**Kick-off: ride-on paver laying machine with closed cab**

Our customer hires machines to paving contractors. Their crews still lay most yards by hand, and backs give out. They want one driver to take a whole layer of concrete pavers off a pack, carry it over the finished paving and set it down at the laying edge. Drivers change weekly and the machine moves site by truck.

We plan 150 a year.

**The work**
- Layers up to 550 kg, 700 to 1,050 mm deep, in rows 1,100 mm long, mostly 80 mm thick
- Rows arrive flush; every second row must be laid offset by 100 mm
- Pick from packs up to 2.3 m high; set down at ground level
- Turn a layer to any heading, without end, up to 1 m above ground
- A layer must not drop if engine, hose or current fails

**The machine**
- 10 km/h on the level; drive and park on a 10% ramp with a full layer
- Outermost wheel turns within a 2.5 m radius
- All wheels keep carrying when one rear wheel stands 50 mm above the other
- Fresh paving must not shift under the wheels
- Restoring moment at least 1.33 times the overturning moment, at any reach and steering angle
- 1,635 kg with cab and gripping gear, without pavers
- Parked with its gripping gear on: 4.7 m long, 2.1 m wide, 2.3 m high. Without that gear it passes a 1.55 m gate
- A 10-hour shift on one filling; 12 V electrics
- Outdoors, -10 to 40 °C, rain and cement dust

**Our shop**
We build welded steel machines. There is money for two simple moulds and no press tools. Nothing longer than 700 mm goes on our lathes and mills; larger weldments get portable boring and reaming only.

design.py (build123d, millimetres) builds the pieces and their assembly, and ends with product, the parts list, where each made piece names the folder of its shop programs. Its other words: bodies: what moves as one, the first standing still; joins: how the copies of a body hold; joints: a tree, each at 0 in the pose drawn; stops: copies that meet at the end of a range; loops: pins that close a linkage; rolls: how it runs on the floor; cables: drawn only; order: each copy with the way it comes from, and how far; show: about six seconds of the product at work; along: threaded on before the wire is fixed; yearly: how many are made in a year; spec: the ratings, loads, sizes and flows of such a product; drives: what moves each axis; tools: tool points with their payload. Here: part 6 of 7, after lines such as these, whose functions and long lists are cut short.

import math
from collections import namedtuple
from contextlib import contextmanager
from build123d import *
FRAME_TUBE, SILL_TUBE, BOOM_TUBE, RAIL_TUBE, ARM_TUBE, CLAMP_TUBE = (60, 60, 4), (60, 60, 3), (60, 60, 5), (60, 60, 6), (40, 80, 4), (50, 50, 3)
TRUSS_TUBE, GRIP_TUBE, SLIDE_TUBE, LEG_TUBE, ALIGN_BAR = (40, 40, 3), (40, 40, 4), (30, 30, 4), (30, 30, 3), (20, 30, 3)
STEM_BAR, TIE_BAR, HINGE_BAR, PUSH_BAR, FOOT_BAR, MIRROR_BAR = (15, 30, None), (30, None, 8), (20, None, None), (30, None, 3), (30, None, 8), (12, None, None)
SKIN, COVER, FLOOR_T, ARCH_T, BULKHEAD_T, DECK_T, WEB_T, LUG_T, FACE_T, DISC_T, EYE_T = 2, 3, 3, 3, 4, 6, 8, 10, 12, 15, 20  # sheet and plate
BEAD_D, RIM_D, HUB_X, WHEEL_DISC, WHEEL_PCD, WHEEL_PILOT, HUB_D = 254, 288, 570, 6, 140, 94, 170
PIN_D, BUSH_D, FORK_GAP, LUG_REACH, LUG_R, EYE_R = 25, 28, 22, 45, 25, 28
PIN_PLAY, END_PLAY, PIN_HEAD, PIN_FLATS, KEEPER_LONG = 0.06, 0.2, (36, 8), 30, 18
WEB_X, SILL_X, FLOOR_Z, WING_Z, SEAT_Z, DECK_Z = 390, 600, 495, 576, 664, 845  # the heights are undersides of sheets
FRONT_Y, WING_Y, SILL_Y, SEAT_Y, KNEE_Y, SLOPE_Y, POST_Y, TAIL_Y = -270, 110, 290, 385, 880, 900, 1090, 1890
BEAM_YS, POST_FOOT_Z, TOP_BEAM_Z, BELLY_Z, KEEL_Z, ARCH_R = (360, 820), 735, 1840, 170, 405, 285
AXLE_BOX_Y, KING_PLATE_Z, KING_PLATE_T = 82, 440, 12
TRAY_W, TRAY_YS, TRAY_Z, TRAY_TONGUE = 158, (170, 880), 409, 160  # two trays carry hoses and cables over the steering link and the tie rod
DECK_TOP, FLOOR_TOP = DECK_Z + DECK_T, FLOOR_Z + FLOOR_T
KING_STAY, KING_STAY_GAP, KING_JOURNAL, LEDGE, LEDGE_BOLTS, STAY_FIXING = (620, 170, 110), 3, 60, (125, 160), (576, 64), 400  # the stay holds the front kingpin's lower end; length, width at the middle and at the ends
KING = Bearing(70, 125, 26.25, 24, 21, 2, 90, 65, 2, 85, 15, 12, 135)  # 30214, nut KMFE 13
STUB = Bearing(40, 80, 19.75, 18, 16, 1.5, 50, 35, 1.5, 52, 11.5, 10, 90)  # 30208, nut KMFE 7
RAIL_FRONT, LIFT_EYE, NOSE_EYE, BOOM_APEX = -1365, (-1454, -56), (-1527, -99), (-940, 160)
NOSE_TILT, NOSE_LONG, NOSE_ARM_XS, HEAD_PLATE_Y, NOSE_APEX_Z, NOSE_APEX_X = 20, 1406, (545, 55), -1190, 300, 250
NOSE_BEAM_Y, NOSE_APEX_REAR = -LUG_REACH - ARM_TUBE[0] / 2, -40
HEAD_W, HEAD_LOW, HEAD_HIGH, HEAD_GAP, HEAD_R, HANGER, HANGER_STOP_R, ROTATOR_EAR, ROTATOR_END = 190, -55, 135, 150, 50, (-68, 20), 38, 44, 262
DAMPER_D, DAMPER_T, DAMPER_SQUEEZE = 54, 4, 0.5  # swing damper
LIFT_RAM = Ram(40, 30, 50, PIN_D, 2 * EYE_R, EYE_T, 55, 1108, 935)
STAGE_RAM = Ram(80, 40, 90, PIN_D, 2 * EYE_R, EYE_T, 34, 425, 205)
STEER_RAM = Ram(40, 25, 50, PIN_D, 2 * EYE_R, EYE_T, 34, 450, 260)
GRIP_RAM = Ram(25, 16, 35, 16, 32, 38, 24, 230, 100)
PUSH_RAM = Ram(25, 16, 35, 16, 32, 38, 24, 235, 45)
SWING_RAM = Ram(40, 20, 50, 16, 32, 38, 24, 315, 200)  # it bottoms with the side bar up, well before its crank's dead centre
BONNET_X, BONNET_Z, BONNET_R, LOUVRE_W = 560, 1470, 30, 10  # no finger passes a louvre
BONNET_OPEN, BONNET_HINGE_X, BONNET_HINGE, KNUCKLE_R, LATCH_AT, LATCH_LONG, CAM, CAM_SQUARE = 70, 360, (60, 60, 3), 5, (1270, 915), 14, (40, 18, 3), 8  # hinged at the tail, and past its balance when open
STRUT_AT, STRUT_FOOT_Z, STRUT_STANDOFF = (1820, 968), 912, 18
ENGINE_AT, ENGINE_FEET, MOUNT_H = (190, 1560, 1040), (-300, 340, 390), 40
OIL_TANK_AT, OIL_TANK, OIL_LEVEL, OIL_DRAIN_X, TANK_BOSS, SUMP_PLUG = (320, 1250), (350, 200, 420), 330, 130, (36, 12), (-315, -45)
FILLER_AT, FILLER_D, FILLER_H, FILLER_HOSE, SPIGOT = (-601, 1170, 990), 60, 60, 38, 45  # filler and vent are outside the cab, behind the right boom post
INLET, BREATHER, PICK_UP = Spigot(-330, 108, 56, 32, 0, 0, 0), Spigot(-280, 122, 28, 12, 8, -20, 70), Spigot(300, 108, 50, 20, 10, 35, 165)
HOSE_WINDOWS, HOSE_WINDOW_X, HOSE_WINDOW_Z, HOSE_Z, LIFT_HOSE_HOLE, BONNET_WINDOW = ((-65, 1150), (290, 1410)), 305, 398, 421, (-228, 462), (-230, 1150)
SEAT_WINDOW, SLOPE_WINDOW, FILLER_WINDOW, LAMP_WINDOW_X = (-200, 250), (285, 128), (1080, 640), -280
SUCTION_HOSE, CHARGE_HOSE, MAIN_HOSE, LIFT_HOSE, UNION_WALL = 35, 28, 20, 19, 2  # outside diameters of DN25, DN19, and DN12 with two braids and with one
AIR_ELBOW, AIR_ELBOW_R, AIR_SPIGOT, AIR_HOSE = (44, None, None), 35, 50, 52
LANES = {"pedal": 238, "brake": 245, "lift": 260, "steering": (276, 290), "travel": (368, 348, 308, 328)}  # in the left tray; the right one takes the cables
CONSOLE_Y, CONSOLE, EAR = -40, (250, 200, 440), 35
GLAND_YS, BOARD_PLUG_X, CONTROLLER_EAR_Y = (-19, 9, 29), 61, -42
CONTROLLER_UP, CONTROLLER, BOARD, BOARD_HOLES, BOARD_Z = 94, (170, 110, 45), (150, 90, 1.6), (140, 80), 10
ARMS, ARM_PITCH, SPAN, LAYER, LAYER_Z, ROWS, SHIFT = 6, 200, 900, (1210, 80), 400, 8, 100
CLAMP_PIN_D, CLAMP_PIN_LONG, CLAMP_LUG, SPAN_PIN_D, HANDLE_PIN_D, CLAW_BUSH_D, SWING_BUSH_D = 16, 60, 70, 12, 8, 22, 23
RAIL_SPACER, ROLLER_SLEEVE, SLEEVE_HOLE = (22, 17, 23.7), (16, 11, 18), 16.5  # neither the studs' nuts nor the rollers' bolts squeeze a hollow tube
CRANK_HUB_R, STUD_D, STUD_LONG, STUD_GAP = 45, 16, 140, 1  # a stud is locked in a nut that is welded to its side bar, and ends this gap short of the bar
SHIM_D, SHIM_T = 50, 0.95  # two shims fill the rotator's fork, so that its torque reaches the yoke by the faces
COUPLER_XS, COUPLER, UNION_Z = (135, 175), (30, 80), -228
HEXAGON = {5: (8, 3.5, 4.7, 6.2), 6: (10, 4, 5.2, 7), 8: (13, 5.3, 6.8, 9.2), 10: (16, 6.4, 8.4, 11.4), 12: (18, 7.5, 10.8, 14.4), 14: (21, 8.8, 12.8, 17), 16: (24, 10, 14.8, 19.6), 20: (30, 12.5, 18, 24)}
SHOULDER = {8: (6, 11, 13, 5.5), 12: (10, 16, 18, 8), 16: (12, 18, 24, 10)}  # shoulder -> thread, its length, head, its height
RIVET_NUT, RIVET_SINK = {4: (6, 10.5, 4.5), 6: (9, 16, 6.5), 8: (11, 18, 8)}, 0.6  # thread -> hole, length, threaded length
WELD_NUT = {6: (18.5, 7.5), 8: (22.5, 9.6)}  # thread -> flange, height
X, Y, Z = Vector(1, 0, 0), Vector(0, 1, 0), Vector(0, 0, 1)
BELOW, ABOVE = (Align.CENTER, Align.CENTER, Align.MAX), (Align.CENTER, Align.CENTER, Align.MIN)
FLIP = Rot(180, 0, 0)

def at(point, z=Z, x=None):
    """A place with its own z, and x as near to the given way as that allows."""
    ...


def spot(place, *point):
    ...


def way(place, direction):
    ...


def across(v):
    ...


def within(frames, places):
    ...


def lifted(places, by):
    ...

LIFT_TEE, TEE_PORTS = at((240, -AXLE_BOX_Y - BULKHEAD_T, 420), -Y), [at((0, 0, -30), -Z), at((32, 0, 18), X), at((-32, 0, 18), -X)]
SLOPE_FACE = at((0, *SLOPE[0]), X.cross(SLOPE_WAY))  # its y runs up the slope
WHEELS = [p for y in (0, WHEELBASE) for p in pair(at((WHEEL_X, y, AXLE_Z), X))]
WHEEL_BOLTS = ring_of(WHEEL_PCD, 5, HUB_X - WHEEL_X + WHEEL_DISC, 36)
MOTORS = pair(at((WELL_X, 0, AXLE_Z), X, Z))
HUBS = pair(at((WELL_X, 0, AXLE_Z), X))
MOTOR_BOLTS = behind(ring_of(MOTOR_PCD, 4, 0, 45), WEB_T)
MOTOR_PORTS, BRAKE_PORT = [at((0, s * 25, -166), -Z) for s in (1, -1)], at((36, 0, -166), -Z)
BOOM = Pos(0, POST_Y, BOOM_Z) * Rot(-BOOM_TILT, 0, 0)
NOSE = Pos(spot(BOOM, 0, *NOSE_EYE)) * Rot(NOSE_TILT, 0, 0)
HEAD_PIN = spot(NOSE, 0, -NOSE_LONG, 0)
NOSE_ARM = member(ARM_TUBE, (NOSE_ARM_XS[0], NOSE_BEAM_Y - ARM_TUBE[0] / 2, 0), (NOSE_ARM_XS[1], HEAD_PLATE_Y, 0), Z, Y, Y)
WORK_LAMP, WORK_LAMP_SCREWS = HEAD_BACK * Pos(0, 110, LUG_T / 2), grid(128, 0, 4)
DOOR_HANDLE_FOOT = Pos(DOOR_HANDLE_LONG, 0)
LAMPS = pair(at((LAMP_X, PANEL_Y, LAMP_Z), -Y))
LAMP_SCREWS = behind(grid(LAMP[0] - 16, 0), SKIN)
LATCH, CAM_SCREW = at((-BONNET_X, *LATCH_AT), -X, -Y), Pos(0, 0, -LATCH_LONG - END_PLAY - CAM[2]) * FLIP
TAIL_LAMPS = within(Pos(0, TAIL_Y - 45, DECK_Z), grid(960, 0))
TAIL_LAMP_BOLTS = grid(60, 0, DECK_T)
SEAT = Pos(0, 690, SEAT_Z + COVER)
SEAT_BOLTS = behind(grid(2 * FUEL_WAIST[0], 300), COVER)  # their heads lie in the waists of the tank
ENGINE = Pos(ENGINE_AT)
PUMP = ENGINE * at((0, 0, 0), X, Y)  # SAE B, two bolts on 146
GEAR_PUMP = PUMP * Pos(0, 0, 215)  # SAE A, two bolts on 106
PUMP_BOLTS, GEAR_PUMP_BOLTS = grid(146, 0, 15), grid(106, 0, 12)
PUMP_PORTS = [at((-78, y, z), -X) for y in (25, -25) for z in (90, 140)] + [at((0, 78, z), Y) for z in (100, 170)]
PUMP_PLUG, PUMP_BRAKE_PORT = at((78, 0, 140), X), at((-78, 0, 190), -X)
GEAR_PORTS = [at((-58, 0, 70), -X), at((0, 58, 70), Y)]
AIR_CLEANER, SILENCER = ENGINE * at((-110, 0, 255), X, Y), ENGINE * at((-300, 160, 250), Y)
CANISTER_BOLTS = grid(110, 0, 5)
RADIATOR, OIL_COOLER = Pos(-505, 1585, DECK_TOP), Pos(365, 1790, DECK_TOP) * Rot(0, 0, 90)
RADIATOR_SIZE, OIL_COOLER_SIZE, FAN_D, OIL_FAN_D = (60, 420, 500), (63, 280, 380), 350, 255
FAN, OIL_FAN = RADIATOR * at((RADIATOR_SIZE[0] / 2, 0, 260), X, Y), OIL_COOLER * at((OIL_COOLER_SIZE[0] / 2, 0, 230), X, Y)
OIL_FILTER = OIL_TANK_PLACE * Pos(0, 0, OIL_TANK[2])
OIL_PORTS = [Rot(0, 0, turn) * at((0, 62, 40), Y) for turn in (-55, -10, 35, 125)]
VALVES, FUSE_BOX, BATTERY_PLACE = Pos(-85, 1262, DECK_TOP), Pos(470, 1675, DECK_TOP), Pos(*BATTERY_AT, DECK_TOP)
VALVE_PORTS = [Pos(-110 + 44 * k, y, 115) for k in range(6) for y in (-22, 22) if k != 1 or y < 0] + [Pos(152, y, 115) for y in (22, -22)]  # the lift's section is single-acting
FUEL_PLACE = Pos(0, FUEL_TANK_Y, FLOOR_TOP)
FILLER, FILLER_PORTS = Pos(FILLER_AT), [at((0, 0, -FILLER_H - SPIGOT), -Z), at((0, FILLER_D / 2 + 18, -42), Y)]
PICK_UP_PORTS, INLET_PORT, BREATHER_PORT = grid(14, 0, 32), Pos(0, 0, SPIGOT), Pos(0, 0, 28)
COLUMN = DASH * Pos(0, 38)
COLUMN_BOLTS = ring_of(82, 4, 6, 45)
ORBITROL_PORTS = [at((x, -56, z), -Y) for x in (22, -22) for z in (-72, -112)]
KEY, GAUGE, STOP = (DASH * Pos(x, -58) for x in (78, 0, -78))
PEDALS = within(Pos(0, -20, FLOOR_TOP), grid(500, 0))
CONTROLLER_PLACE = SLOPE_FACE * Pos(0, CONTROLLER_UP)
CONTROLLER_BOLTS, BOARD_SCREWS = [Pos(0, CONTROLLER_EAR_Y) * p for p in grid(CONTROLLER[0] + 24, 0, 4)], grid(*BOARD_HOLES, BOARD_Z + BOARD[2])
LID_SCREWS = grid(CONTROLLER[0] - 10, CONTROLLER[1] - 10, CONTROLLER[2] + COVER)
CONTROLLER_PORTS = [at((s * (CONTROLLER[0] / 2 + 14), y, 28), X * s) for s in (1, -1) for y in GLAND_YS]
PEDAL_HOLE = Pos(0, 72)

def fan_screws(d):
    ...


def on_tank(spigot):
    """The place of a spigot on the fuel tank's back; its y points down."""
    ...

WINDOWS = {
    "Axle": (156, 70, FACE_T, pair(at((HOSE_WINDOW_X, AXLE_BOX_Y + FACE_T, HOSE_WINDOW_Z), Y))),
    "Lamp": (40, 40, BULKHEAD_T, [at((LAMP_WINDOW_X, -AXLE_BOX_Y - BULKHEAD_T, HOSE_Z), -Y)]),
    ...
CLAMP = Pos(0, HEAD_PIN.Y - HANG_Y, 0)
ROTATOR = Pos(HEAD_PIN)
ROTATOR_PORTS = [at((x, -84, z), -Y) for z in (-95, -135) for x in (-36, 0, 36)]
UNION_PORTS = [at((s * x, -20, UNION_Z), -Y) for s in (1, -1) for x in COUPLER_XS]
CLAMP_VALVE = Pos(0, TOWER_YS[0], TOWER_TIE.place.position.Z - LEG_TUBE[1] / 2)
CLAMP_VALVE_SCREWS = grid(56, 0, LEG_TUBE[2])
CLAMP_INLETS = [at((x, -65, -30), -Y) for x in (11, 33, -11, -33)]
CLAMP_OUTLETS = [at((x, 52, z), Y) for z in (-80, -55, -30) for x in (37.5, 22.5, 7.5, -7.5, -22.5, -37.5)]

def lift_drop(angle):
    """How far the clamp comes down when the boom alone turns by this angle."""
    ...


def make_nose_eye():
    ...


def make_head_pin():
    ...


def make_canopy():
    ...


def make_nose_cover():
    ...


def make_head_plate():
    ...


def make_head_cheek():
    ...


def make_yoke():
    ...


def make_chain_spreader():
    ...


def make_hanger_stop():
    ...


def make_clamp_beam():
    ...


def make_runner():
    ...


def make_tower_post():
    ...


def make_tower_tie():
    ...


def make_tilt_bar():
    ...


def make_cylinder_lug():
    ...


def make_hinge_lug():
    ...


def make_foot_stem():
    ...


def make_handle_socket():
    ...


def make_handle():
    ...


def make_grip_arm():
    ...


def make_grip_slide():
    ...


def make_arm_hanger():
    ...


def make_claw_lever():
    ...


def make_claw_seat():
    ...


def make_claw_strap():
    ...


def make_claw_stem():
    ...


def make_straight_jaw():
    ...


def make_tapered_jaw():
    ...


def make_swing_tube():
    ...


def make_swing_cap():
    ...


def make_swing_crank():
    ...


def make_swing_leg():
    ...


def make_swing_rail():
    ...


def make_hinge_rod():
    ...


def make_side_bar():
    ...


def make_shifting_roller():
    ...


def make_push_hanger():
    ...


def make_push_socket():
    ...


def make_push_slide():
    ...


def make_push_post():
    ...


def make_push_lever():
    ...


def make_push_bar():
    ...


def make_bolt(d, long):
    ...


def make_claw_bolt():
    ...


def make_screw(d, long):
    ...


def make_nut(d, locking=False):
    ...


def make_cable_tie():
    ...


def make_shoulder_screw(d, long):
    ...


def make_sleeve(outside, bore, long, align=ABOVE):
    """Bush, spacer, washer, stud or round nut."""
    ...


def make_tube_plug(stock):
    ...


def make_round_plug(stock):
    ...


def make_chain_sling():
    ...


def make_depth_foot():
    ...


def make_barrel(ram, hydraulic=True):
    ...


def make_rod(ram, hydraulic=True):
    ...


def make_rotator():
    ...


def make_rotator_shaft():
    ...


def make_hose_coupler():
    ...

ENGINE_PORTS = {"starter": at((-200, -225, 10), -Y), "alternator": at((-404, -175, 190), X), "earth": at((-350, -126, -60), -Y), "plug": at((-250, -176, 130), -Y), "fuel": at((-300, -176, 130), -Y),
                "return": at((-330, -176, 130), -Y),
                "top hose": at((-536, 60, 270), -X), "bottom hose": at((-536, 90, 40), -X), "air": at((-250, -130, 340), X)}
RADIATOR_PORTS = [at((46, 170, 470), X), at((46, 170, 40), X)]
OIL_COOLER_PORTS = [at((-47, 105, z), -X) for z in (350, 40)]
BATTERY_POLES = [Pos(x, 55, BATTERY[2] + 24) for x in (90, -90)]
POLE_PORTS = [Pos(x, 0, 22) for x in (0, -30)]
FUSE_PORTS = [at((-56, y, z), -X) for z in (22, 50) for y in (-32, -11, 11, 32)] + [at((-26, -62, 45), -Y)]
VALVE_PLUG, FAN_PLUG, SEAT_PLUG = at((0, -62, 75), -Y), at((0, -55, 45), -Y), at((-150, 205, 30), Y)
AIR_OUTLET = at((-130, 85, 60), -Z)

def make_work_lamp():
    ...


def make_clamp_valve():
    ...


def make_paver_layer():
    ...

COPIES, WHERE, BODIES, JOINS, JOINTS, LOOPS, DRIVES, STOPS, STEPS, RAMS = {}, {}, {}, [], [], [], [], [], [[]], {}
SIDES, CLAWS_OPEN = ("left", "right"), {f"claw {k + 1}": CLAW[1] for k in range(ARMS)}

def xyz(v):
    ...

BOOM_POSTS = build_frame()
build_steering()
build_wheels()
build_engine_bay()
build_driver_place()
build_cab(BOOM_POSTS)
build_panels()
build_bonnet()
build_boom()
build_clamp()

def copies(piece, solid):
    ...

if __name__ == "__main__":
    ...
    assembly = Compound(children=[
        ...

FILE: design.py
        *copies("Nose eye", make_nose_eye()),  # Nose eye
        *copies("Oblong plug", make_tube_plug(ARM_TUBE)),  # Oblong plug
        *copies("Stage cylinder barrel", make_barrel(STAGE_RAM)),  # Stage cylinder barrel
        *copies("Stage cylinder rod", make_rod(STAGE_RAM)),  # Stage cylinder rod
        *copies("Cable tie", make_cable_tie()),  # Cable tie
        *copies("Nose cover", make_nose_cover()),  # Nose cover
        *copies("Canopy", make_canopy()),  # Canopy
        *copies("Head plate", make_head_plate()),  # Head plate
        *copies("Head cheek", make_head_cheek()),  # Head cheek
        *copies("Hanger stop", make_hanger_stop()),  # Hanger stop
        *copies("Friction disc", make_sleeve(DAMPER_D, PIN_D + 1, DAMPER_T)),  # Friction disc
        *copies("Washer M12", make_sleeve(24, 13, 2.5)),  # Washer M12
        *copies("Work lamp", make_work_lamp()),  # Work lamp
        *copies("Rotator", make_rotator()),  # Rotator
        *copies("Rotator shaft", make_rotator_shaft()),  # Rotator shaft
        *copies("Hose coupler", make_hose_coupler()),  # Hose coupler
        *copies("Head pin", make_head_pin()),  # Head pin
        *copies("Clamp beam", make_clamp_beam()),  # Clamp beam
        *copies("Runner", make_runner()),  # Runner
        *copies("Tower post", make_tower_post()),  # Tower post
        *copies("Tower tie", make_tower_tie()),  # Tower tie
        *copies("Tilt bar", make_tilt_bar()),  # Tilt bar
        *copies("Cylinder lug", make_cylinder_lug()),  # Cylinder lug
        *copies("Hinge lug", make_hinge_lug()),  # Hinge lug
        *copies("Handle socket", make_handle_socket()),  # Handle socket
        *copies("Foot stem", make_foot_stem()),  # Foot stem
        *copies("Push hanger", make_push_hanger()),  # Push hanger
        *copies("Push socket", make_push_socket()),  # Push socket
        *copies("Depth foot", make_depth_foot()),  # Depth foot
        *copies("Clamp valve", make_clamp_valve()),  # Clamp valve
        *copies("Push slide", make_push_slide()),  # Push slide
        *copies("Push post", make_push_post()),  # Push post
        *copies("Claw bush", make_sleeve(CLAW_BUSH_D, CLAMP_PIN_D, GRIP_TUBE[0], Align.CENTER)),  # Claw bush
        *copies("Push lever", make_push_lever()),  # Push lever
        *copies("Push bar", make_push_bar()),  # Push bar
        *copies("Push cylinder barrel", make_barrel(PUSH_RAM)),  # Push cylinder barrel
        *copies("Push cylinder rod", make_rod(PUSH_RAM)),  # Push cylinder rod
        *copies("Washer M16", make_sleeve(30, 17, 3)),  # Washer M16
        *copies("Shoulder screw 16x60", make_shoulder_screw(16, 60)),  # Shoulder screw 16x60
        *copies("Shoulder screw 12x40", make_shoulder_screw(12, 40)),  # Shoulder screw 12x40
        *copies("Grip arm", make_grip_arm()),  # Grip arm
        *copies("Arm hanger", make_arm_hanger()),  # Arm hanger
        *copies("Claw seat", make_claw_seat()),  # Claw seat
        *copies("Claw lever", make_claw_lever()),  # Claw lever
        *copies("Grip cylinder barrel", make_barrel(GRIP_RAM)),  # Grip cylinder barrel
        *copies("Grip cylinder rod", make_rod(GRIP_RAM)),  # Grip cylinder rod
        *copies("Claw stem", make_claw_stem()),  # Claw stem
        *copies("Straight jaw", make_straight_jaw()),  # Straight jaw
        *copies("Claw strap", make_claw_strap()),  # Claw strap
        *copies("Claw bolt", make_claw_bolt()),  # Claw bolt
        *copies("Grip slide", make_grip_slide()),  # Grip slide
        *copies("Tapered jaw", make_tapered_jaw()),  # Tapered jaw
        *copies("Swing tube", make_swing_tube()),  # Swing tube
        *copies("Swing crank", make_swing_crank()),  # Swing crank
        *copies("Swing cap", make_swing_cap()),  # Swing cap
        *copies("Swing bush", make_sleeve(SWING_BUSH_D, HINGE_BAR[0] + 0.08, EYE_T, Align.CENTER)),  # Swing bush
        *copies("Swing leg", make_swing_leg()),  # Swing leg
        *copies("Swing rail", make_swing_rail()),  # Swing rail
        *copies("Side bar", make_side_bar()),  # Side bar
        *copies("Shifting roller", make_shifting_roller()),  # Shifting roller
        *copies("Stud", make_sleeve(STUD_D, 0, STUD_LONG, BELOW)),  # Stud
        *copies("Hinge rod", make_hinge_rod()),  # Hinge rod
        *copies("Rail spacer", make_sleeve(*RAIL_SPACER, Align.CENTER)),  # Rail spacer
        *copies("Roller sleeve", make_sleeve(*ROLLER_SLEEVE)),  # Roller sleeve
        *copies("Round plug", make_round_plug(PUSH_BAR)),  # Round plug
        *copies("Yoke shim", make_sleeve(SHIM_D, PIN_D + 0.5, SHIM_T, Align.CENTER)),  # Yoke shim
        *copies("Rod washer", make_sleeve(37, 13, 3)),  # Rod washer
        *copies("Swing cylinder barrel", make_barrel(SWING_RAM)),  # Swing cylinder barrel
        *copies("Swing cylinder rod", make_rod(SWING_RAM)),  # Swing cylinder rod
        *copies("Handle", make_handle()),  # Handle
        *copies("Shoulder screw 8x40", make_shoulder_screw(8, 40)),  # Shoulder screw 8x40
        *copies("Chain sling", make_chain_sling()),  # Chain sling
        *copies("Shoulder screw 12x30", make_shoulder_screw(12, 30)),  # Shoulder screw 12x30
        *copies("Yoke", make_yoke()),  # Yoke
        *copies("Chain spreader", make_chain_spreader()),  # Chain spreader
        *copies("Paver layer", make_paver_layer()),  # Paver layer
        *copies("Bolt M8x20", make_bolt(8, 20)),  # Bolt M8x20
        *copies("Bolt M8x25", make_bolt(8, 25)),  # Bolt M8x25
        *copies("Bolt M8x30", make_bolt(8, 30)),  # Bolt M8x30
        *copies("Bolt M10x20", make_bolt(10, 20)),  # Bolt M10x20
        *copies("Bolt M10x25", make_bolt(10, 25)),  # Bolt M10x25
        *copies("Bolt M10x30", make_bolt(10, 30)),  # Bolt M10x30
        *copies("Bolt M10x35", make_bolt(10, 35)),  # Bolt M10x35
        *copies("Bolt M12x25", make_bolt(12, 25)),  # Bolt M12x25

        *copies("Bolt M12x35", make_bolt(12, 35)),  # Bolt M12x35
        *copies("Bolt M14x20", make_bolt(14, 20)),  # Bolt M14x20
        *copies("Bolt M16x30", make_bolt(16, 30)),  # Bolt M16x30
        *copies("Bolt M16x45", make_bolt(16, 45)),  # Bolt M16x45
        *copies("Lock nut M5", make_nut(5, locking=True)),  # Lock nut M5
        *copies("Lock nut M6", make_nut(6, locking=True)),  # Lock nut M6
        *copies("Lock nut M10", make_nut(10, locking=True)),  # Lock nut M10
        *copies("Lock nut M12", make_nut(12, locking=True)),  # Lock nut M12
        *copies("Lock nut M20", make_nut(20, locking=True)),  # Lock nut M20
        *copies("Nut M16", make_nut(16)),  # Nut M16
        *copies("Weld nut M16", make_nut(16)),  # Weld nut M16
        *copies("Screw M3x8", make_screw(3, 8)),  # Screw M3x8
        *copies("Screw M4x12", make_screw(4, 12)),  # Screw M4x12
        *copies("Screw M4x16", make_screw(4, 16)),  # Screw M4x16
        *copies("Screw M5x10", make_screw(5, 10)),  # Screw M5x10
        *copies("Screw M5x12", make_screw(5, 12)),  # Screw M5x12
        *copies("Screw M6x12", make_screw(6, 12)),  # Screw M6x12
        *copies("Screw M6x16", make_screw(6, 16)),  # Screw M6x16
        *copies("Screw M6x20", make_screw(6, 20)),  # Screw M6x20
        *copies("Screw M8x12", make_screw(8, 12)),  # Screw M8x12
        *copies("Screw M8x16", make_screw(8, 16)),  # Screw M8x16
        *copies("Screw M8x20", make_screw(8, 20)),  # Screw M8x20
        *copies("Screw M8x60", make_screw(8, 60)),  # Screw M8x60
    ])


GREY, ORANGE, BLACK, ZINC, PLASTIC = "#9a9c9b paint", "#e8621c paint", "#17181a paint", "zinc steel", "black plastic"
S355, ALUMINIUM = "structural steel S355", "aluminium 5052-H32"
PITCH = {3: 0.5, 4: 0.7, 5: 0.8, 6: 1, 8: 1.25, 10: 1.5, 12: 1.75, 16: 2, 14: 2}


def made(material, finish, *names):
    return {name: {"folder": name.lower().replace(" ", "_"), "material": material, "finish": finish} for name in names}


def bought(name, material, finish, grams, *threads):
    return {"bought": name, "material": material, "finish": finish, "grams": grams, **({"threads": sum(threads, [])} if threads else {})}


def thread(d, start, end, places=(Location(),), on=Location(), pitch=None, male=False):
    """Threads that run from start to end below these places, in a piece that stands at on."""
    return [{"male": male, "d": d, "pitch": pitch or PITCH[d], "from": xyz(spot(on.inverse() * p, 0, 0, -start)), "to": xyz(spot(on.inverse() * p, 0, 0, -end))} for p in places]


def standard(kind, norm):
    return {name: {"bought": f"{norm} {name.split()[-1]}"} for name in COPIES if name.startswith(f"{kind} M")}


def bought_cylinder(kind, ram, grams, acting="double-acting"):
    name = f"welded hydraulic cylinder, bore {ram.bore}, rod {ram.rod}, stroke {ram.stroke}, bushed eyes {ram.pin} x {ram.wide} with grease nipples, 250 bar, {acting}"
    return {f"{kind} cylinder barrel": bought(name, "steel", BLACK, grams[0]), f"{kind} cylinder rod": bought(name, "steel, hard chromed", "chrome", grams[1])}


def bought_bearings(kind, b, number, nut, grams):
    name = f"tapered roller bearing DIN720 {number}"
    return {f"{kind} bearing cone": bought(name, "bearing steel 100Cr6", "ground steel", grams[0]), f"{kind} bearing cup": bought(name, "bearing steel 100Cr6", "ground steel", grams[1]),
            f"{kind} seal": bought(f"shaft seal {b.collar} x {b.od} x {b.seal}, NBR", "rubber NBR", "black rubber", grams[2]),
            f"{kind} nut": bought(f"bearing nut {nut}, M{b.thread} x {b.pitch}, with a locking screw in its face", "steel", ZINC, grams[3], thread(b.thread, 0, -b.nut_h, pitch=b.pitch)),
            f"{kind} cap": bought(f"rubber-cased end cover {b.od} x {b.seal}, NBR", "rubber NBR", "black rubber", grams[4])}


def shoulder_screw(d, long, grams):
    size, threaded = SHOULDER[d][:2]
    return {f"Shoulder screw {d}x{long}": bought(f"shoulder screw ISO7379 {d}x{long}-M{size}, class 12.9", "alloy steel 42CrMo4, hardened and ground", ZINC, grams,
                                                 thread(size, long + END_PLAY, long + threaded, male=True))}


def rivet_nut(d, sheet, grams):
    _, long, threaded = RIVET_NUT[d]
    return {f"Rivet nut M{d}": bought(f"blind rivet nut M{d}, small countersunk head, sheet {sheet}", "steel", ZINC, grams, thread(d, long - threaded, long))}


def weld_nut(d, grams):
    return {f"Weld nut M{d}": bought(f"hexagon flange weld nut DIN977 M{d}", "mild steel", GREY, grams, thread(d, 0, -WELD_NUT[d][1]))}


def bought_trim(name):
    long, wide, t, _ = WINDOWS[name]
    cut = long + wide if name == "Bonnet" else 2 * (long + wide)
    return {**bought(f"push-on rubber edge trim for {t} mm sheet, cut to {cut}", "rubber", "black rubber", round(cut * (t + 10) / 420)), "flexible": True}


WHEEL_MOTOR = "orbital hydraulic wheel motor 250 cm3 with bearings and hub, 600 N m at 180 bar, and spring-applied multi-disc brake, 900 N m, released at 15 bar"
WHEEL, ROTATOR_UNIT = "wheel 20.5 x 10-10, five bolts on 140", "rotator: direct-drive hydraulic motor, 800 N m, with 3 t thrust bearing and four-way rotary union"
ROD_END, HINGE, LAMP_UNIT = "spherical rod end ISO12240-4 K 16, male", "weld-on flag hinge, knuckle 18, 80 long, 60 kg a pair", "oval headlamp 12 V 20 W, sealed"
SEAT_UNIT, COLUMN_UNIT = "suspension seat with armrests, seat switch and spring-centred joystick", "steering column with 350 wheel"
PEDAL_UNIT, BOX_UNIT = "electric rocker pedal, spring-centred, with two opposed sensor tracks, 0.5 to 4.5 V", "sealed die-cast enclosure 170 x 110 x 48 with lid and glands"
STRUT_UNIT, BUTT_HINGE, LATCH_UNIT = "gas strut 8/18, stroke 200, 485 long, 250 N, with two tapped studs M8", "screw-on butt hinge 60 x 60", "quarter-turn latch M22 with wing knob and detent"

PIECES = {
    **made(S355, GREY, "Side plate", "Cross beam", "Axle plate", "Kingpin plate", "Kingpin", "Tie boss", "Lug", "Floor", "Front beam", "Sill", "Sill riser", "Boom post", "Deck", "Post cap", "Left wing", "Right wing", "Wheel arch",
           "Bulkhead", "Hose tray", "Pin keeper", "Stay ledge", "Kingpin stay", "Strut lug", "Bonnet catch", "Filler bracket", "Turntable pin", "Tail weight", "Balance spacer",
           "Link web", "Link flange", "Steering arm", "Bearing housing", "Axle beam", "Counterweight", "Carrier hanger", "Tie rod", "Carrier plate", "Carrier cheek", "Stub axle", "Mudguard", "Rear hub", "Balance bar",
           "Roof rail", "Header", "Left pillar", "Right pillar", "Door post", "Rear post", "Wall rail", "Cab foot", "Door stop", "Grab rail", "Left mirror arm", "Right mirror arm",
           "Boom beam", "Boom rail", "Boom strut", "Boom ridge", "Boom stay", "Boom cheek", "Boom eye", "Hose guide", "Nose eye", "Nose beam", "Left nose arm", "Right nose arm", "Nose strut", "Nose ridge", "Nose tie", "Nose plate", "Handle"),
    **made(S355, BLACK, "Oil tank back", "Oil tank front", "Battery strap", "Tank strap", "Console back", "Console front", "Seat box", "Left door frame", "Right door frame", "Screen frame", "Grille", "Head plate", "Head cheek", "Hanger stop", "Yoke", "Chain spreader",
           "Clamp beam", "Runner", "Tower post", "Tower tie", "Tilt bar", "Cylinder lug", "Hinge lug", "Handle socket", "Foot stem", "Push hanger", "Push socket", "Push slide", "Push post", "Push bar", "Push lever",
           "Grip arm", "Arm hanger", "Grip slide", "Claw seat", "Claw lever", "Claw stem", "Straight jaw", "Tapered jaw", "Claw strap",
           "Swing tube", "Swing crank", "Swing cap", "Swing leg", "Swing rail", "Side bar"),
    **made(S355, ZINC, "Hinge rod", "Shifting roller"),
    **made("alloy steel 42CrMo4", ZINC, "Pivot pin", "Head pin"),
    **made(ALUMINIUM, ORANGE, "Canopy", "Nose cover", "Front panel", "Bonnet", "Tail panel", "Quarter panel"),
    **made(ALUMINIUM, BLACK, "Rear wall"),
    **made("rubber EPDM", "black rubber", "Cab pad"), **made("ABS", "#2a2b2d plastic", "Cab roof"), **made("HDPE", PLASTIC, "Fuel tank"), **made("FR4", "green", "Controller board"),
    **standard("Bolt", "ISO4017"), **standard("Screw", "ISO7380"), **standard("Nut", "ISO4032"), **standard("Lock nut", "ISO7040"), **standard("Washer", "ISO7089"),
    "Jam nut": {"bought": "ISO4035 M16"}, "Stud": bought(f"threaded rod DIN976 M{STUD_D} x {STUD_LONG}, class 8.8", "steel", ZINC, 186, thread(STUD_D, 0, STUD_LONG, male=True)),
    "Claw bolt": bought("hexagon flange bolt DIN6921 M12x50, class 10.9", "steel", ZINC, 62, thread(12, 0, 50, male=True)),
    **shoulder_screw(16, 60, 140), **shoulder_screw(12, 30, 49), **shoulder_screw(12, 40, 58), **shoulder_screw(8, 40, 23),
    **rivet_nut(4, "1-3", 1.2), **rivet_nut(6, "2-4.5", 3.7), **rivet_nut(8, "2-4.5", 5.5), **weld_nut(6, 5.5), **weld_nut(8, 11),
    "Weld nut M16": bought("unplated hexagon nut M16 for welding, 24 x 14.8", "mild steel", BLACK, 34, thread(16, 0, -HEXAGON[16][2])),
    "Weld stud": bought("weld stud M6 x 16, ISO 13918 PT, steel 4.8, copper plated", "mild steel S235", "copper plated steel", 3, thread(6, -2, -16, male=True)),
    **{f"{name} trim": bought_trim(name) for name in WINDOWS}, "Cable tie": {**bought("cable tie 7.6 x 370, nylon, 540 N", "PA66", PLASTIC, 5), "flexible": True},
    "Bush": bought("steel-backed PTFE bush ISO3547 25 x 28 x 20", "mild steel strip with sintered bronze and PTFE lining", "tin-plated steel", 19),
    "Swing bush": bought("steel-backed PTFE bush ISO3547 20 x 23 x 20", "mild steel strip with sintered bronze and PTFE lining", "tin-plated steel", 16),
    "Claw bush": bought("self-lubricating bronze bush with graphite plugs, 16 x 22 x 40", "phosphor bronze", "bronze", 58),
    "Yoke shim": bought("hardened pivot shim washer 25 x 50 x 1, picked to leave 0.1 of end play", "spring steel", "steel", 11),
    "Panel spacer": bought("aluminium spacer 20 x 10 x 38", "aluminium", "aluminium", 24),
    "Friction disc": bought("swing damper disc 54 x 26 x 4, polyurethane 90 Shore A", "TPU", "black rubber", 9),
    "Rod washer": bought("large washer ISO7093 M12", "steel", ZINC, 22), "Strut washer": bought("large washer ISO7093 M8", "steel", ZINC, 6),
    "Glass washer": bought("large nylon washer DIN9021 M6", "PA6", PLASTIC, 0.4), "Bonnet pad": {"bought": "FOOT 12x6"},
    "Rail spacer": bought("steel spacer tube 22 x 2.5, 23.7 long", S355, ZINC, 28), "Roller sleeve": bought("steel spacer sleeve 16 x 11 x 18", S355, ZINC, 15),
    "Round plug": bought("ribbed tube end plug for round tube 30 x 3", "LDPE", PLASTIC, 5),
    "Square plug": bought("tube plug 60 x 60", "LDPE", PLASTIC, 22), "Oblong plug": bought("tube plug 40 x 80", "LDPE", PLASTIC, 20),
    "Grease nipple": bought("grease nipple DIN71412 M6", "steel", ZINC, 3, thread(6, 0, 5.5, male=True)),
    **bought_bearings("Kingpin", KING, 30214, "KMFE 13", (850, 400, 110, 240, 130)), **bought_bearings("Hub", STUB, 30208, "KMFE 7", (281, 139, 45, 80, 55)),
    "Journal seal": bought(f"shaft seal {KING_JOURNAL} x {KING.od} x {KING.seal}, NBR", "rubber NBR", "black rubber", 150),
    "Rod end": bought(ROD_END, "steel", ZINC, 132, thread(16, 26, 66, [at((0, 0, 0), -X)], male=True)), "Rod end ball": bought(ROD_END, "bearing steel", "chrome", 53),
    "Chain sling": bought("chain sling EN818-4, 8 x 24, grade 8, with two clevises, 2,000 kg", "alloy steel", "blackened steel", 360),
    "Depth foot": bought("levelling foot 100, M16 x 110", "steel", ZINC, 820, thread(16, -18, -110, male=True)),
    **bought_cylinder("Lift", LIFT_RAM, (6300, 6100), "single-acting, with breather and hose-burst valve"), **bought_cylinder("Stage", STAGE_RAM, (7200, 4900), "double-acting, with hose-burst valve"), **bought_cylinder("Steering", STEER_RAM, (3300, 1900)),
    **bought_cylinder("Grip", GRIP_RAM, (1100, 480), "double-acting, with pilot-operated check valve in its base port"), **bought_cylinder("Push", PUSH_RAM, (1000, 480)), **bought_cylinder("Swing", SWING_RAM, (2000, 1000)),
    "Wheel motor": bought(WHEEL_MOTOR, "cast iron", BLACK, 20000, thread(12, WEB_T, WEB_T + 20, MOTOR_BOLTS)),
    "Motor hub": bought(WHEEL_MOTOR, "steel", GREY, 5500, thread(14, WHEEL_DISC, WHEEL_DISC + DISC_T, within(WHEELS[0], WHEEL_BOLTS), HUBS[0])),
    "Rim": bought(WHEEL, "steel", "#b9bbba paint", 6000), "Tyre": bought(WHEEL, "rubber", "black rubber", 8500),
    "Rotator": bought(ROTATOR_UNIT, "cast steel", BLACK, 14000), "Rotator shaft": bought(ROTATOR_UNIT, "steel", BLACK, 11000, thread(22, 0, 16, UNION_PORTS, pitch=1.5)),
    "Hose coupler": bought("flat-face quick coupler ISO16028, size 10, plug and socket, M22 x 1.5", "steel", "#c9a94a zinc steel", 290, thread(22, 0, 12, pitch=1.5, male=True)),
    "Engine": bought("diesel engine, four cylinders, water-cooled, 17.4 kW at 2,700 rpm, with 12 V starter and 40 A alternator", "cast iron", "#3d5a80 paint", 110000,
                     thread(12, 15, 40, within(PUMP, PUMP_BOLTS), ENGINE), thread(8, 5, 22, within([AIR_CLEANER, SILENCER], CANISTER_BOLTS), ENGINE)),
    "Engine mount": bought("rubber mount 56 x 40, M10 both ends", "rubber NR, steel plates", "black rubber", 220, thread(10, 0, 16, [Pos(0, 0, MOUNT_H), FLIP])),
    "Travel pump": bought("variable axial piston pump 28 cm3, closed circuit, SAE B, 12 V control, with charge pump and brake release valve", "cast iron", BLACK, 23000, thread(10, 12, 32, within(GEAR_PUMP, GEAR_PUMP_BOLTS), PUMP)),
    "Gear pump": bought("gear pump 14 cm3, SAE A, 250 bar", "aluminium", "aluminium", 3600),
    "Air cleaner": bought("dry air cleaner 150 with bracket", "PP", PLASTIC, 1900), "Silencer": bought("silencer 120 x 410 with tail pipe", "aluminised steel", "steel", 5000),
    "Radiator": bought("radiator 420 x 500, filled", "aluminium", BLACK, 9000, thread(6, 4, 18, within(FAN, fan_screws(FAN_D)), RADIATOR)),
    "Oil cooler": bought("oil cooler 280 x 380, 0.12 kW/K, with bypass valve and thermostat", "aluminium", "aluminium", 5500, thread(6, 4, 18, within(OIL_FAN, fan_screws(OIL_FAN_D)), OIL_COOLER)),
    "Fan": bought("fan 12 V 150 W, 350, with guard", "PA6-GF30", PLASTIC, 2300), "Cooler fan": bought("fan 12 V 80 W, 255, with guard", "PA6-GF30", PLASTIC, 1300),
    "Tank boss": bought("weld-on boss 36 x 12, M22 x 1.5", "mild steel", BLACK, 60, thread(22, 0, -TANK_BOSS[1], pitch=1.5)),
    "Drain plug": bought("magnetic drain plug M22 x 1.5 with NBR seal", "steel", ZINC, 75, thread(22, 0, TANK_BOSS[1], pitch=1.5, male=True)),
    "Level glass": bought("oil level glass M22 x 1.5 with NBR seal", "aluminium, glass", "aluminium", 22, thread(22, 0, TANK_BOSS[1], pitch=1.5, male=True)),
    "Lift tee": bought("bulkhead tee for hydraulic hose, M22 x 1.5, 315 bar", "steel", ZINC, 210, thread(22, 0, 20, pitch=1.5, male=True)),
    "Oil filter": bought("tank-top return and suction filter, 60 l/min, with gasket, filler and breather", "aluminium", "aluminium", 2400),
    "Valve block": bought("solenoid valve block, six sections, 12 V 1 A, with priority and load-holding valves; single-acting lift section with 85 bar relief, second stage with 150 bar relief", "cast iron", BLACK, 15000),
    "Clamp valve": bought("clamp manifold with reducing valves, 60 bar to grip and 90 bar to align, sequence and check valves", "aluminium", BLACK, 2600, thread(8, LEG_TUBE[2], 24, CLAMP_VALVE_SCREWS)),
    "Steering unit": bought("orbital steering unit 100 cm3 with 125 bar relief and shock valves", "cast iron", BLACK, 5600, thread(10, COVER + 6, 28, COLUMN_BOLTS)),
    "Battery": bought("starter battery 12 V 60 Ah", "PP case, lead", PLASTIC, 15000), "Fuse box": bought("fuse and relay box 12 V 60 A with isolator", "PA6", PLASTIC, 600),
    "Pole fuse": bought("covered battery pole clamp with starter stud and 60 A fuse", "PA6, brass", "#b01c18 plastic", 160),
    "Fuel pick-up": bought("weld-on fuel pick-up with return, 8 mm spigots", "HDPE", PLASTIC, 30), "Tank inlet": bought("weld-on tank inlet for 38 mm hose", "HDPE", PLASTIC, 25),
    "Tank breather": bought("weld-on tank breather, 8 mm spigot", "HDPE", PLASTIC, 9),
    "Filler neck": bought("weld-in filler neck M60 x 3, for 38 mm hose, with breather spigot", "mild steel", GREY, 400, thread(FILLER_D, 0, 24, pitch=3, male=True)),
    "Fuel cap": bought("vented fuel cap with gasket", "PA6", PLASTIC, 110, thread(FILLER_D, 0, 18, pitch=3)), "Washer bottle": bought("screen washer bottle 0.3 l", "HDPE", "white plastic", 350),
    "Controller box": bought(BOX_UNIT, "aluminium", "aluminium", 400, thread(3, BOARD[2], 9, BOARD_SCREWS), thread(4, COVER, 16, LID_SCREWS)), "Controller lid": bought(BOX_UNIT, "aluminium", "aluminium", 150),
    "Seat": bought(SEAT_UNIT, "steel, vinyl", "#202124 plastic", 24000, thread(8, COVER, 24, SEAT_BOLTS)), "Joystick": bought(SEAT_UNIT, "PA6", PLASTIC, 300),
    "Steering column": bought(COLUMN_UNIT, "steel", BLACK, 1900), "Steering wheel": bought(COLUMN_UNIT, "steel, polyurethane", PLASTIC, 1400),
    "Pedal base": bought(PEDAL_UNIT, "aluminium", BLACK, 600), "Pedal": bought(PEDAL_UNIT, "aluminium", "#3a3b3d paint", 500),
    "Key switch": bought("starter key switch 12 V 20 A", "zinc", PLASTIC, 110, thread(22, 0, 14, pitch=1.5, male=True)),
    "Stop button": bought("emergency stop button 22, 12 V 10 A", "PA6", "#c0281e plastic", 70, thread(22, 0, 14, pitch=1.5, male=True)),
    "Panel nut": bought("panel nut M22 x 1.5", "brass", "nickel", 14, thread(22, 0, -6, pitch=1.5)),
    "Instrument": bought("hour, cycle and speed meter 52, 12 V", "PC", PLASTIC, 120, thread(52, 0, 20, pitch=1.5, male=True)),
    "Instrument nut": bought("panel nut M52 x 1.5", "PA6", PLASTIC, 8, thread(52, 0, -8, pitch=1.5)),
    "Grommet": {**bought("push-in rubber grommet for a 14 mm hole, 14 x 6, 3 mm panel", "rubber", "black rubber", 1.3), "flexible": True},
    "Headlamp": bought(LAMP_UNIT, "PA6", PLASTIC, 350, thread(5, SKIN, 11, LAMP_SCREWS)), "Headlamp lens": bought(LAMP_UNIT, "PC", "#d8dde0 plastic", 80),
    "Tail lamp": bought("tail lamp 12 V 5 W, sealed", "PC", "#b01c18 plastic", 250, thread(6, DECK_T, 20, TAIL_LAMP_BOLTS)),
    "Work lamp": bought("LED work lamp 12 V 24 W, sealed", "aluminium", BLACK, 700),
    "Mirror": bought("rear-view mirror 80 x 95 with clamp for a 12 arm", "ABS, glass", PLASTIC, 180),
    "Hinge flag": bought(HINGE, "mild steel", BLACK, 160), "Hinge leaf": bought(HINGE, "mild steel", BLACK, 120), "Door lock": bought("cab door slam lock with release lever", "zinc", PLASTIC, 300),
    "Door handle": bought("outside handle for a glass cab door, with locking push button and gaskets", "PA6-GF30", PLASTIC, 160, thread(22, 0, 18, pitch=1.5, male=True), thread(6, 0, 12, [DOOR_HANDLE_FOOT * FLIP])),
    "Handle nut": bought("plastic panel nut M22 x 1.5", "PA6", PLASTIC, 3, thread(22, 0, -7, pitch=1.5)),
    "Deck leaf": bought(BUTT_HINGE, "stainless steel 304", "stainless steel", 55), "Bonnet leaf": bought(BUTT_HINGE, "stainless steel 304", "stainless steel", 45),
    "Latch housing": bought(LATCH_UNIT, "zinc", PLASTIC, 35, thread(22, 0, LATCH_LONG, pitch=1.5, male=True)), "Latch knob": bought(LATCH_UNIT, "zinc", PLASTIC, 55, thread(5, 0, 14, [CAM_SCREW])),
    "Latch cam": bought("flat cam 40 for a quarter-turn latch, square 8", "steel", ZINC, 18),
    "Gas strut barrel": bought(STRUT_UNIT, "steel", BLACK, 170), "Gas strut rod": bought(STRUT_UNIT, "steel, hard chromed", "chrome", 110),
    "Gas strut stud": bought(STRUT_UNIT, "steel", ZINC, 22, thread(8, 0, 11.5, [Pos(0, 0, STRUT_STANDOFF)])),
    "Glazing bead": bought("polyurethane glazing adhesive, laid as a bead 18 x 3", "TPU", "black rubber", 260),
    "Striker": bought("weld-on striker pin 8 x 20", "mild steel", GREY, 8), "Door magnet": bought("rubber-cased holding magnet 40, 100 N, on a wedge foot", "rubber, neodymium", "black rubber", 40),
    "Windscreen": bought("toughened safety glass 5, windscreen", "glass", "clear", 14300), "Door pane": bought("toughened safety glass 5, door", "glass", "clear", 9600),
    "Quarter pane": bought("toughened safety glass 5, quarter light", "glass", "clear", 4400), "Rear pane": bought("toughened safety glass 4, rear window", "glass", "clear", 2500),
    "Paver layer": {**bought("layer of 40 concrete pavers, 80 thick", "concrete", "#8f8b82 paint", 176000), "prop": True},
}

PIECES["Foot stem"]["threads"] = thread(16, 0, 48, [at((0, 0, 0), -X)])


def run(d, *stops, bend=3.6, finish="black rubber"):
    """A hose or cable from port to port by way of corners, which are rounded to bend diameters; a body's name holds for the stops that follow it."""
    body, corners = "frame", []
    for stop in stops:
        if isinstance(stop, str):
            body = stop
        else:
            points = [stop.position, ahead(stop, 3.6 * d)][::-1 if corners else 1] if isinstance(stop, Location) else [Vector(stop)]
            corners += [(body, p) for p in points]
    legs = [b - a for (_, a), (_, b) in zip(corners, corners[1:])]
    setbacks = [0, *(bend * d * math.tan(math.radians(a.get_angle(b)) / 2) + 1 for a, b in zip(legs, legs[1:])), 0]
    fits = [min(1, leg.length / (a + b)) for leg, a, b in zip(legs, setbacks, setbacks[1:])]
    setbacks = [s * min(fits[max(k - 1, 0):k + 1]) for k, s in enumerate(setbacks)]
    points = []
    for (on, a), (to, b), leg, start, end in zip(corners, corners[1:], legs, setbacks, setbacks[1:]):
        along = leg.normalized()
        ends = [(on, a + along * start), (to, b - along * end)]
        points += [[name, xyz(p), xyz(along)] for name, p in (ends if leg.length - start - end > d / 2 else ends[1:] if leg is legs[-1] else ends[:1])]
    return {"d": d, "finish": finish, "through": points}


def ahead(port, by):
    return spot(port, 0, 0, by)


def under_floor(x, window_z=HOSE_Z - 5):
    """From beneath the deck down into a tray, forward along it, and through a window into the axle box."""
    return [(x, TRAY_YS[1] + 190, 640), (x, TRAY_YS[1] - 8, HOSE_Z), (x, TRAY_YS[0], HOSE_Z), (x, AXLE_BOX_Y - 10, window_z)]


def through_deck(window, dx, dy=0):
    x, y = HOSE_WINDOWS[window]
    return [(x + dx, y + dy, DECK_TOP + 45), (x + dx, y + dy, DECK_Z - 95)]


def through_slope(x, up, high):
    """From beneath the seat box out through the sloping floor."""
    return [spot(SLOPE_FACE, x, up, high), spot(SLOPE_FACE, x, up, -40)]


def up_the_boom(k):
    """Way number k of nine from the engine bay, behind the cab and along the boom."""
    x, y = BONNET_WINDOW[0] + 15 * (k - 4), BONNET_WINDOW[1]
    return [(x, y, BONNET_Z - 90), (x, y + 25, TOP_BEAM_Z), "boom", spot(BOOM, x, 45, 44), spot(BOOM, x, -700, 44)]


def down_the_nose(k):
    """Way number k of seven on top of the right nose arm, and round the head plate."""
    x, (beside, high) = BONNET_WINDOW[0] + 15 * (2 - k), (13 * (k // 2) - 13, 8 + 13 * (k % 2)) if k < 6 else (6.5, 27)
    high += ARM_TUBE[1] / 2
    along = lambda s: spot(NOSE, *across(spot(NOSE_ARM.place, s, beside, high)))
    return [spot(BOOM, x, RAIL_FRONT - 20, 46), "nose", spot(NOSE, x - 20, NOSE_BEAM_Y, 95), along(540), along(980), spot(NOSE, -HEAD_W / 2 - 24 - beside, HEAD_PLATE_Y - 20, high + 10)]


def hoses():
    pump, gear, oil, valve, cooler = (within(*p) for p in ((PUMP, PUMP_PORTS), (GEAR_PUMP, GEAR_PORTS), (OIL_FILTER, OIL_PORTS), (VALVES, VALVE_PORTS), (OIL_COOLER, OIL_COOLER_PORTS)))
    engine, radiator, orbitrol = {name: ENGINE * p for name, p in ENGINE_PORTS.items()}, within(RADIATOR, RADIATOR_PORTS), within(COLUMN, ORBITROL_PORTS)

    def down(k):
        (x, y, z), high = through_deck(0, -95 + 16 * k)[1], 1075 + 25 * (k % 2)
        return [valve[k], (valve[k].position.X, valve[k].position.Y - 20, high), (x, y, high), (x, y, z + 16 * (k - 2)), (200, y, z + 16 * (k - 3))]

    def console(k):
        port, x, y = orbitrol[k], 15 * (3 - 2 * k), CONSOLE_Y - 6 - 16 * (k % 2)
        return [(x, y, 415 + 13 * (k // 2)), (x, y, 620), ahead(port, 40 + 18 * (1 - k % 2)) - Z * 110, port]

    filler, tee, brakes = within(FILLER, FILLER_PORTS), within(LIFT_TEE, TEE_PORTS), within(MOTORS, [BRAKE_PORT])
    inlet, breather = FUEL_PLACE * on_tank(INLET) * INLET_PORT, FUEL_PLACE * on_tank(BREATHER) * BREATHER_PORT
    lines = [run(20, engine["top hose"], radiator[0]), run(20, engine["bottom hose"], radiator[1]), run(AIR_HOSE, AIR_CLEANER * AIR_OUTLET, engine["air"].position),
             *[run(8, port, ahead(port, 120), (port.position.X - 40, 1085, 725 + 10 * k), *through_deck(0, 82 - 14 * k)[::-1], (17 - 14 * k, 1165, 1150), engine[name])
               for k, (name, port) in enumerate(zip(("fuel", "return"), within(FUEL_PLACE * on_tank(PICK_UP), PICK_UP_PORTS)))],
             run(FILLER_HOSE + 6, filler[0], (-480, 1150, 655), inlet, bend=3),
             run(9, filler[1], (-590, 1265, 800), (-480, 1160, 720), (-394, 1105, 662), (-290, 1030, 640), breather),
             *[run(d, tank, ahead(port, tank.position.Z - port.position.Z), port.position) for d, tank, port in ((SUCTION_HOSE, oil[0], gear[1]), (CHARGE_HOSE, oil[1], pump[5]))],
             run(14, pump[4], (270, 1440, 1290), oil[2]),
             run(MAIN_HOSE, gear[0], (440, 1390, 1130), (120, 1390, 1130), valve[11]),
             run(MAIN_HOSE, valve[12], (67, 1240, 1225), (150, 1440, 1235), (240, 1620, 1230), cooler[0]),
             run(MAIN_HOSE, cooler[1], (215, 1600, 880), (190, 1385, 880), (128, 1360, 1060), (115, 1290, 1290), (135, 1185, 1306), oil[3]),
             run(8, PUMP * PUMP_BRAKE_PORT, *through_deck(1, 70, -10), (245, 1300, 790), (245, 1110, 725), *under_floor(LANES["brake"])[1:], (215, 20, 380), (200, 0, 340), brakes[0]), run(8, *brakes)]
    for k, port in enumerate(within(MOTORS, MOTOR_PORTS)):
        s, line, x = (1, -1)[k // 2], k % 2, LANES["travel"][k]
        across_box = [(x, port.position.Y, 402), (160, port.position.Y, 393)] if s > 0 else [(x, -22 * line, 446), (-160, port.position.Y, 446)]
        outlet = pump[2 * line + (s > 0)]
        lines.append(run(18, outlet.position, ahead(outlet, 92 - 26 * line), Vector(through_deck(1, 15 + 25 * s, 24 * line - 20)[1]) + Z * (15 - 35 * line), *under_floor(x)[:3 if s > 0 else 4], *across_box, port))
    (x, y, z), top = through_deck(0, 40)[1], ahead(valve[2], 85)
    lane = [Vector(p) + Z * SKIN for p in under_floor(LANES["lift"])]  # midway between tray and cross beams
    lines.append(run(LIFT_HOSE, valve[2].position, top, (x, y, top.Z), (x, y - 10, z), (135, y - 50, z - 5), *lane, tee[0]))
    for k, side in enumerate(SIDES):
        s, steering, (y, z), x = (1, -1)[k], RAMS[f"{side} steering"], LIFT_HOSE_HOLE, LANES["steering"][k]
        crossing = (x, -10, 488) if k else (x, 20, 370)  # over or under the lift's hose
        lines.append(run(12, *down(k), *under_floor(x), crossing, *console(2 * k + 1)))
        lines.append(run(12, *console(2 * k)[:0:-1], (45 - 60 * k, CONSOLE_Y - 6, 360), (s * 285, -45, 350), (s * 300, AXLE_BOX_Y - 25, 382), f"{side} steering barrel", ahead(steering[0], 85) + Z * 55, steering[0]))
        other = f"{SIDES[1 - k]} steering"  # a tee feeds the other cylinder's rod side, so that one pulls as the other pushes
        lines.append(run(12, f"{side} steering barrel", steering[0].position, ahead(steering[0], 55), (s * 280, 340, 290), (s * 200, 400, 215 - 14 * k), "link", (0, 420, 215 - 14 * k), f"{other} barrel", (-s * 300, 450, 215 - 14 * k),
                         ahead(RAMS[other][1], 100), RAMS[other][1].position))
        lines.append(run(12, tee[1 + k], *([(-325, -125, 450)] if k else []), (s * 325, y, z), (s * 470, y, z), (s * 535, FRONT_Y - 20, 490), (s * 535, FRONT_Y - 20, 610),
                         (s * 555, FRONT_Y + 10, 730), (s * SILL_X, FRONT_Y + 65, 690), f"{side} lift barrel", RAMS[f"{side} lift"][0]))
    for k in range(8):
        rise = [valve[3 + k], ahead(valve[3 + k], 90 + 6 * k), (-120 - 12 * k, 1165 + 14 * (k % 2), 1230), *up_the_boom(8 - k)]
        if k < 2:
            port = RAMS["stage"][k]
            lines.append(run(12, *rise, ahead(port, 60) + (-110, 70, 0), "stage barrel", port))
        else:
            port = ROTATOR * ROTATOR_PORTS[k - 2]
            lines.append(run(12, *rise, *down_the_nose(k - 2), "head", HEAD_PIN + (-85 - 12 * (k // 2), -70, 80 + 12 * (k % 2)), port.position + (-20, -60 - 15 * (k // 5), 95), port, bend=6))
    for k, (coupler, port) in enumerate(zip(lifted(within(ROTATOR, UNION_PORTS), COUPLER[1]), within(CLAMP * CLAMP_VALVE, CLAMP_INLETS))):
        x, grow = coupler.position.X, 40 * (k % 2)
        lines.append(run(16, "rotor", coupler, HEAD_PIN + (0.7 * x, -560 - grow, -200 + grow), "clamp", ahead(port, 215 + grow) + (x / 3, 0, 30), port, bend=9))
    outlets = within(CLAMP * CLAMP_VALVE, CLAMP_OUTLETS)
    for k, outlet in enumerate(outlets[:12]):
        name, end = f"grip {k % ARMS + 1}", 1 - k // ARMS
        port, rank = RAMS[name][end], min(k % ARMS, ARMS - 1 - k % ARMS)
        y = -64 + 12 * rank + 95 * (1 - end)
        lines.append(run(9, "clamp", outlet.position, ahead(outlet, y - spot(CLAMP.inverse() * outlet).Y), spot(CLAMP, outlet.position.X * 1.5, y, 740), spot(CLAMP, port.position.X * 0.92, y, 740), f"{name} barrel", port))
    for outlet, name, end in zip(outlets[12:], ("left swing", "left swing", "push", "push", "right swing", "right swing"), (1, 0, 0, 1, 0, 1)):
        port, s = RAMS[name][end], math.copysign(1, outlet.position.X)
        way_there = ([spot(CLAMP, s * 8, 120, 880), spot(CLAMP, s * 42, 250, 690), spot(CLAMP, s * 45, 400, 690), ahead(port, 50) + (s * 60, 0, -20)] if name == "push" else
                     [spot(CLAMP, outlet.position.X, 80 - 14 * end, 885), spot(CLAMP, s * 250, 80 - 14 * end, 860), port.position + (-s * 20, -55, 60)])
        lines.append(run(9, "clamp", outlet, *way_there, f"{name} barrel", port))
    return lines

def wires():
    poles, fuses, engine = within(BATTERY_PLACE, BATTERY_POLES), within(FUSE_BOX, FUSE_PORTS), {name: ENGINE * p for name, p in ENGINE_PORTS.items()}
    unfused, fused = within(poles[0], POLE_PORTS)
    red, lamps, tail = "#b01c18 plastic", within(LAMPS, [at((0, 0, -45), -Z)]), within(TAIL_LAMPS, [at((0, -20, -45), -Y)])
    forward = lambda k: [fuses[k], ahead(fuses[k], 68 + 6 * (k % 4)), (352 - 7 * k, 1570, 875 + 6 * k), (385 - 12 * k, 1505, 895)]
    below = lambda k: [*forward(k), *through_deck(1, 72 - 12 * k, 28)]
    to_front = lambda k: under_floor(-280 + 12 * k)
    back = lambda place: place * Pos(0, 0, -50) * FLIP
    to_dash = lambda place: [(place.position.X / 2, CONSOLE_Y + 55, FLOOR_Z - 25), (place.position.X / 2, CONSOLE_Y + 55, 600), (place.position.X, CONSOLE_Y, 720), back(place)]

    def controller(k):
        """From a terminal on the board out through its gland, and down through the sloping floor."""
        gland = CONTROLLER_PLACE * CONTROLLER_PORTS[k]
        plug = spot(gland, 0, 0, BOARD_PLUG_X - CONTROLLER_PORTS[0].position.X) - way(SLOPE_FACE, Z) * 16
        return [plug, ahead(gland, -22), ahead(gland, 40), *through_slope(way(gland, Z).X * 218, 150 - 22 * (2 - k % 3), 28)]

    return [run(9.5, unfused, (-200, 1300, 1130), (-60, 1255, 1090), engine["starter"], finish=red), run(9.5, poles[1], (-440, 1350, 1120), (-230, 1365, 1020), engine["earth"]),
            run(7, engine["alternator"], (-90, 1330, 1190), engine["starter"], finish=red),
            run(9, *forward(7), (200, 1440, 940), (90, 1340, 990), (30, 1335, 1110), (-200, 1315, 1150), fused, finish=red),
            run(9, fuses[8], (400, 1520, 925), (210, 1445, 920), (105, 1330, 960), (45, 1320, 1135), (-440, 1330, 1160), poles[1]),
            run(8, *forward(6), (190, 1400, 1170), (40, 1345, 1170), engine["plug"]),
            run(6, fuses[5], (310, 1690, 864), (-385, 1690, 864), (-390, 1585, 960), FAN * FAN_PLUG),
            run(6, fuses[5], (320, 1670, 930), (185, 1720, 935), (185, 1866, 935), (365, 1866, 935), OIL_FAN * FAN_PLUG),
            run(5, *forward(4), (230, 1385, 1000), (130, 1370, 1160), (-200, 1225, 1230), *up_the_boom(0), *down_the_nose(6), spot(NOSE * WORK_LAMP, -95, -8, 20), NOSE * WORK_LAMP * at((-14, 0, 15), -X)),
            run(5, *below(3), (370, 1560, 725), (420, 1640, 740), tail[0]), run(5, tail[0], (440, 1750, 745), (300, 1700, 735), (-300, 1700, 735), (-440, 1750, 745), tail[1]),
            run(5, *below(2), (-200, 1230, 700), *to_front(0), (LAMP_WINDOW_X, -AXLE_BOX_Y - 60, HOSE_Z), lamps[1]), run(5, lamps[1], (0, -200, 466), lamps[0]),
            run(7, *below(1), (-200, 1210, 700), *to_front(1), *to_dash(STOP)), run(5, back(STOP), spot(GAUGE, 0, -25, -95), back(KEY)),
            run(9, *below(0), (150, 1200, 700), *controller(0)[::-1]),
            run(9, *controller(3), *through_deck(0, 5, -14)[::-1], VALVES * VALVE_PLUG),
            run(6, *controller(1), (200, 1300, 740), *through_deck(1, -68, 28)[::-1], (250, 1600, 900), (330, 1690, 980), PUMP * PUMP_PLUG),
            run(7, *controller(4)[:3], spot(SEAT, *SEAT_WINDOW, -60), spot(SEAT, *SEAT_WINDOW, 25), SEAT * SEAT_PLUG),
            run(5, *controller(5), *to_front(2)[1:], *to_dash(GAUGE)),
            *[run(5, *controller(k), *way_there[1:], spot(pedal * PEDAL_HOLE, 0, 0, -50), spot(pedal * PEDAL_HOLE, 0, 0, 22), pedal * at((0, 28, 24), Y))
              for k, pedal, way_there in zip((2, 5), PEDALS, (under_floor(LANES["pedal"]), to_front(3)))]]


# Supply: one 12 V rail from the 60 Ah battery and the 40 A alternator. Starter and alternator hang on it directly, all else behind the 60 A fuse on the pole, the isolator and the fuse box.
#   Fuse box: radiator fan 13 A and oil cooler's fan 7 A, by relays; glow plugs, fuel solenoid and senders by the engine's plug; headlamps 3.4 A, tail lamps 0.9 A, work lamp 2 A.
#   Stop button and key switch, in series, hold the relay that feeds the fuel solenoid and the controller, and with it every valve.
#   Controller, 7.5 A: ten low-side outputs of 1 A for the five valve sections, two for the travel pump and one for its brake valve. Their plus passes a cut-off that needs both the seat switch
#   and the processor, and is read back. Inputs: two tracks of each pedal, joystick and seat switch; a broken lead reads 0 V, out of range. A line goes to the instrument.
#   But for the single leads at battery, starter and alternator, each cable is multi-core and carries its own return.
# Oil, 180 bar: the travel pump drives both wheel motors in closed circuit. Its charge pressure holds their brakes off; the springs put them on when the machine has stopped, the driver stands up,
#   or current or pressure fails. The gear pump's 38 l/min feed the valve block: steering first, then lift (one line, teed to both cylinders), second stage, rotator, and through the rotator's
#   union the clamp's manifold. This grips at 60 bar, locked by check valves in the manifold and on each claw's cylinder, aligns at 90, and sends the push-down bar down as the claws open. All of it returns through the cooler.
CABLES = hoses() + wires()
SET_DOWN = -8.1  # the boom's angle at which the layer reaches the ground


def boom_over_pavers(angle):
    """The clamp hangs plumb, and the layer stays where it was set down."""
    return {"lift": angle, "second stage": 0, "hanger": -angle, "pavers": round(lift_drop(SET_DOWN) - lift_drop(angle), 1)}
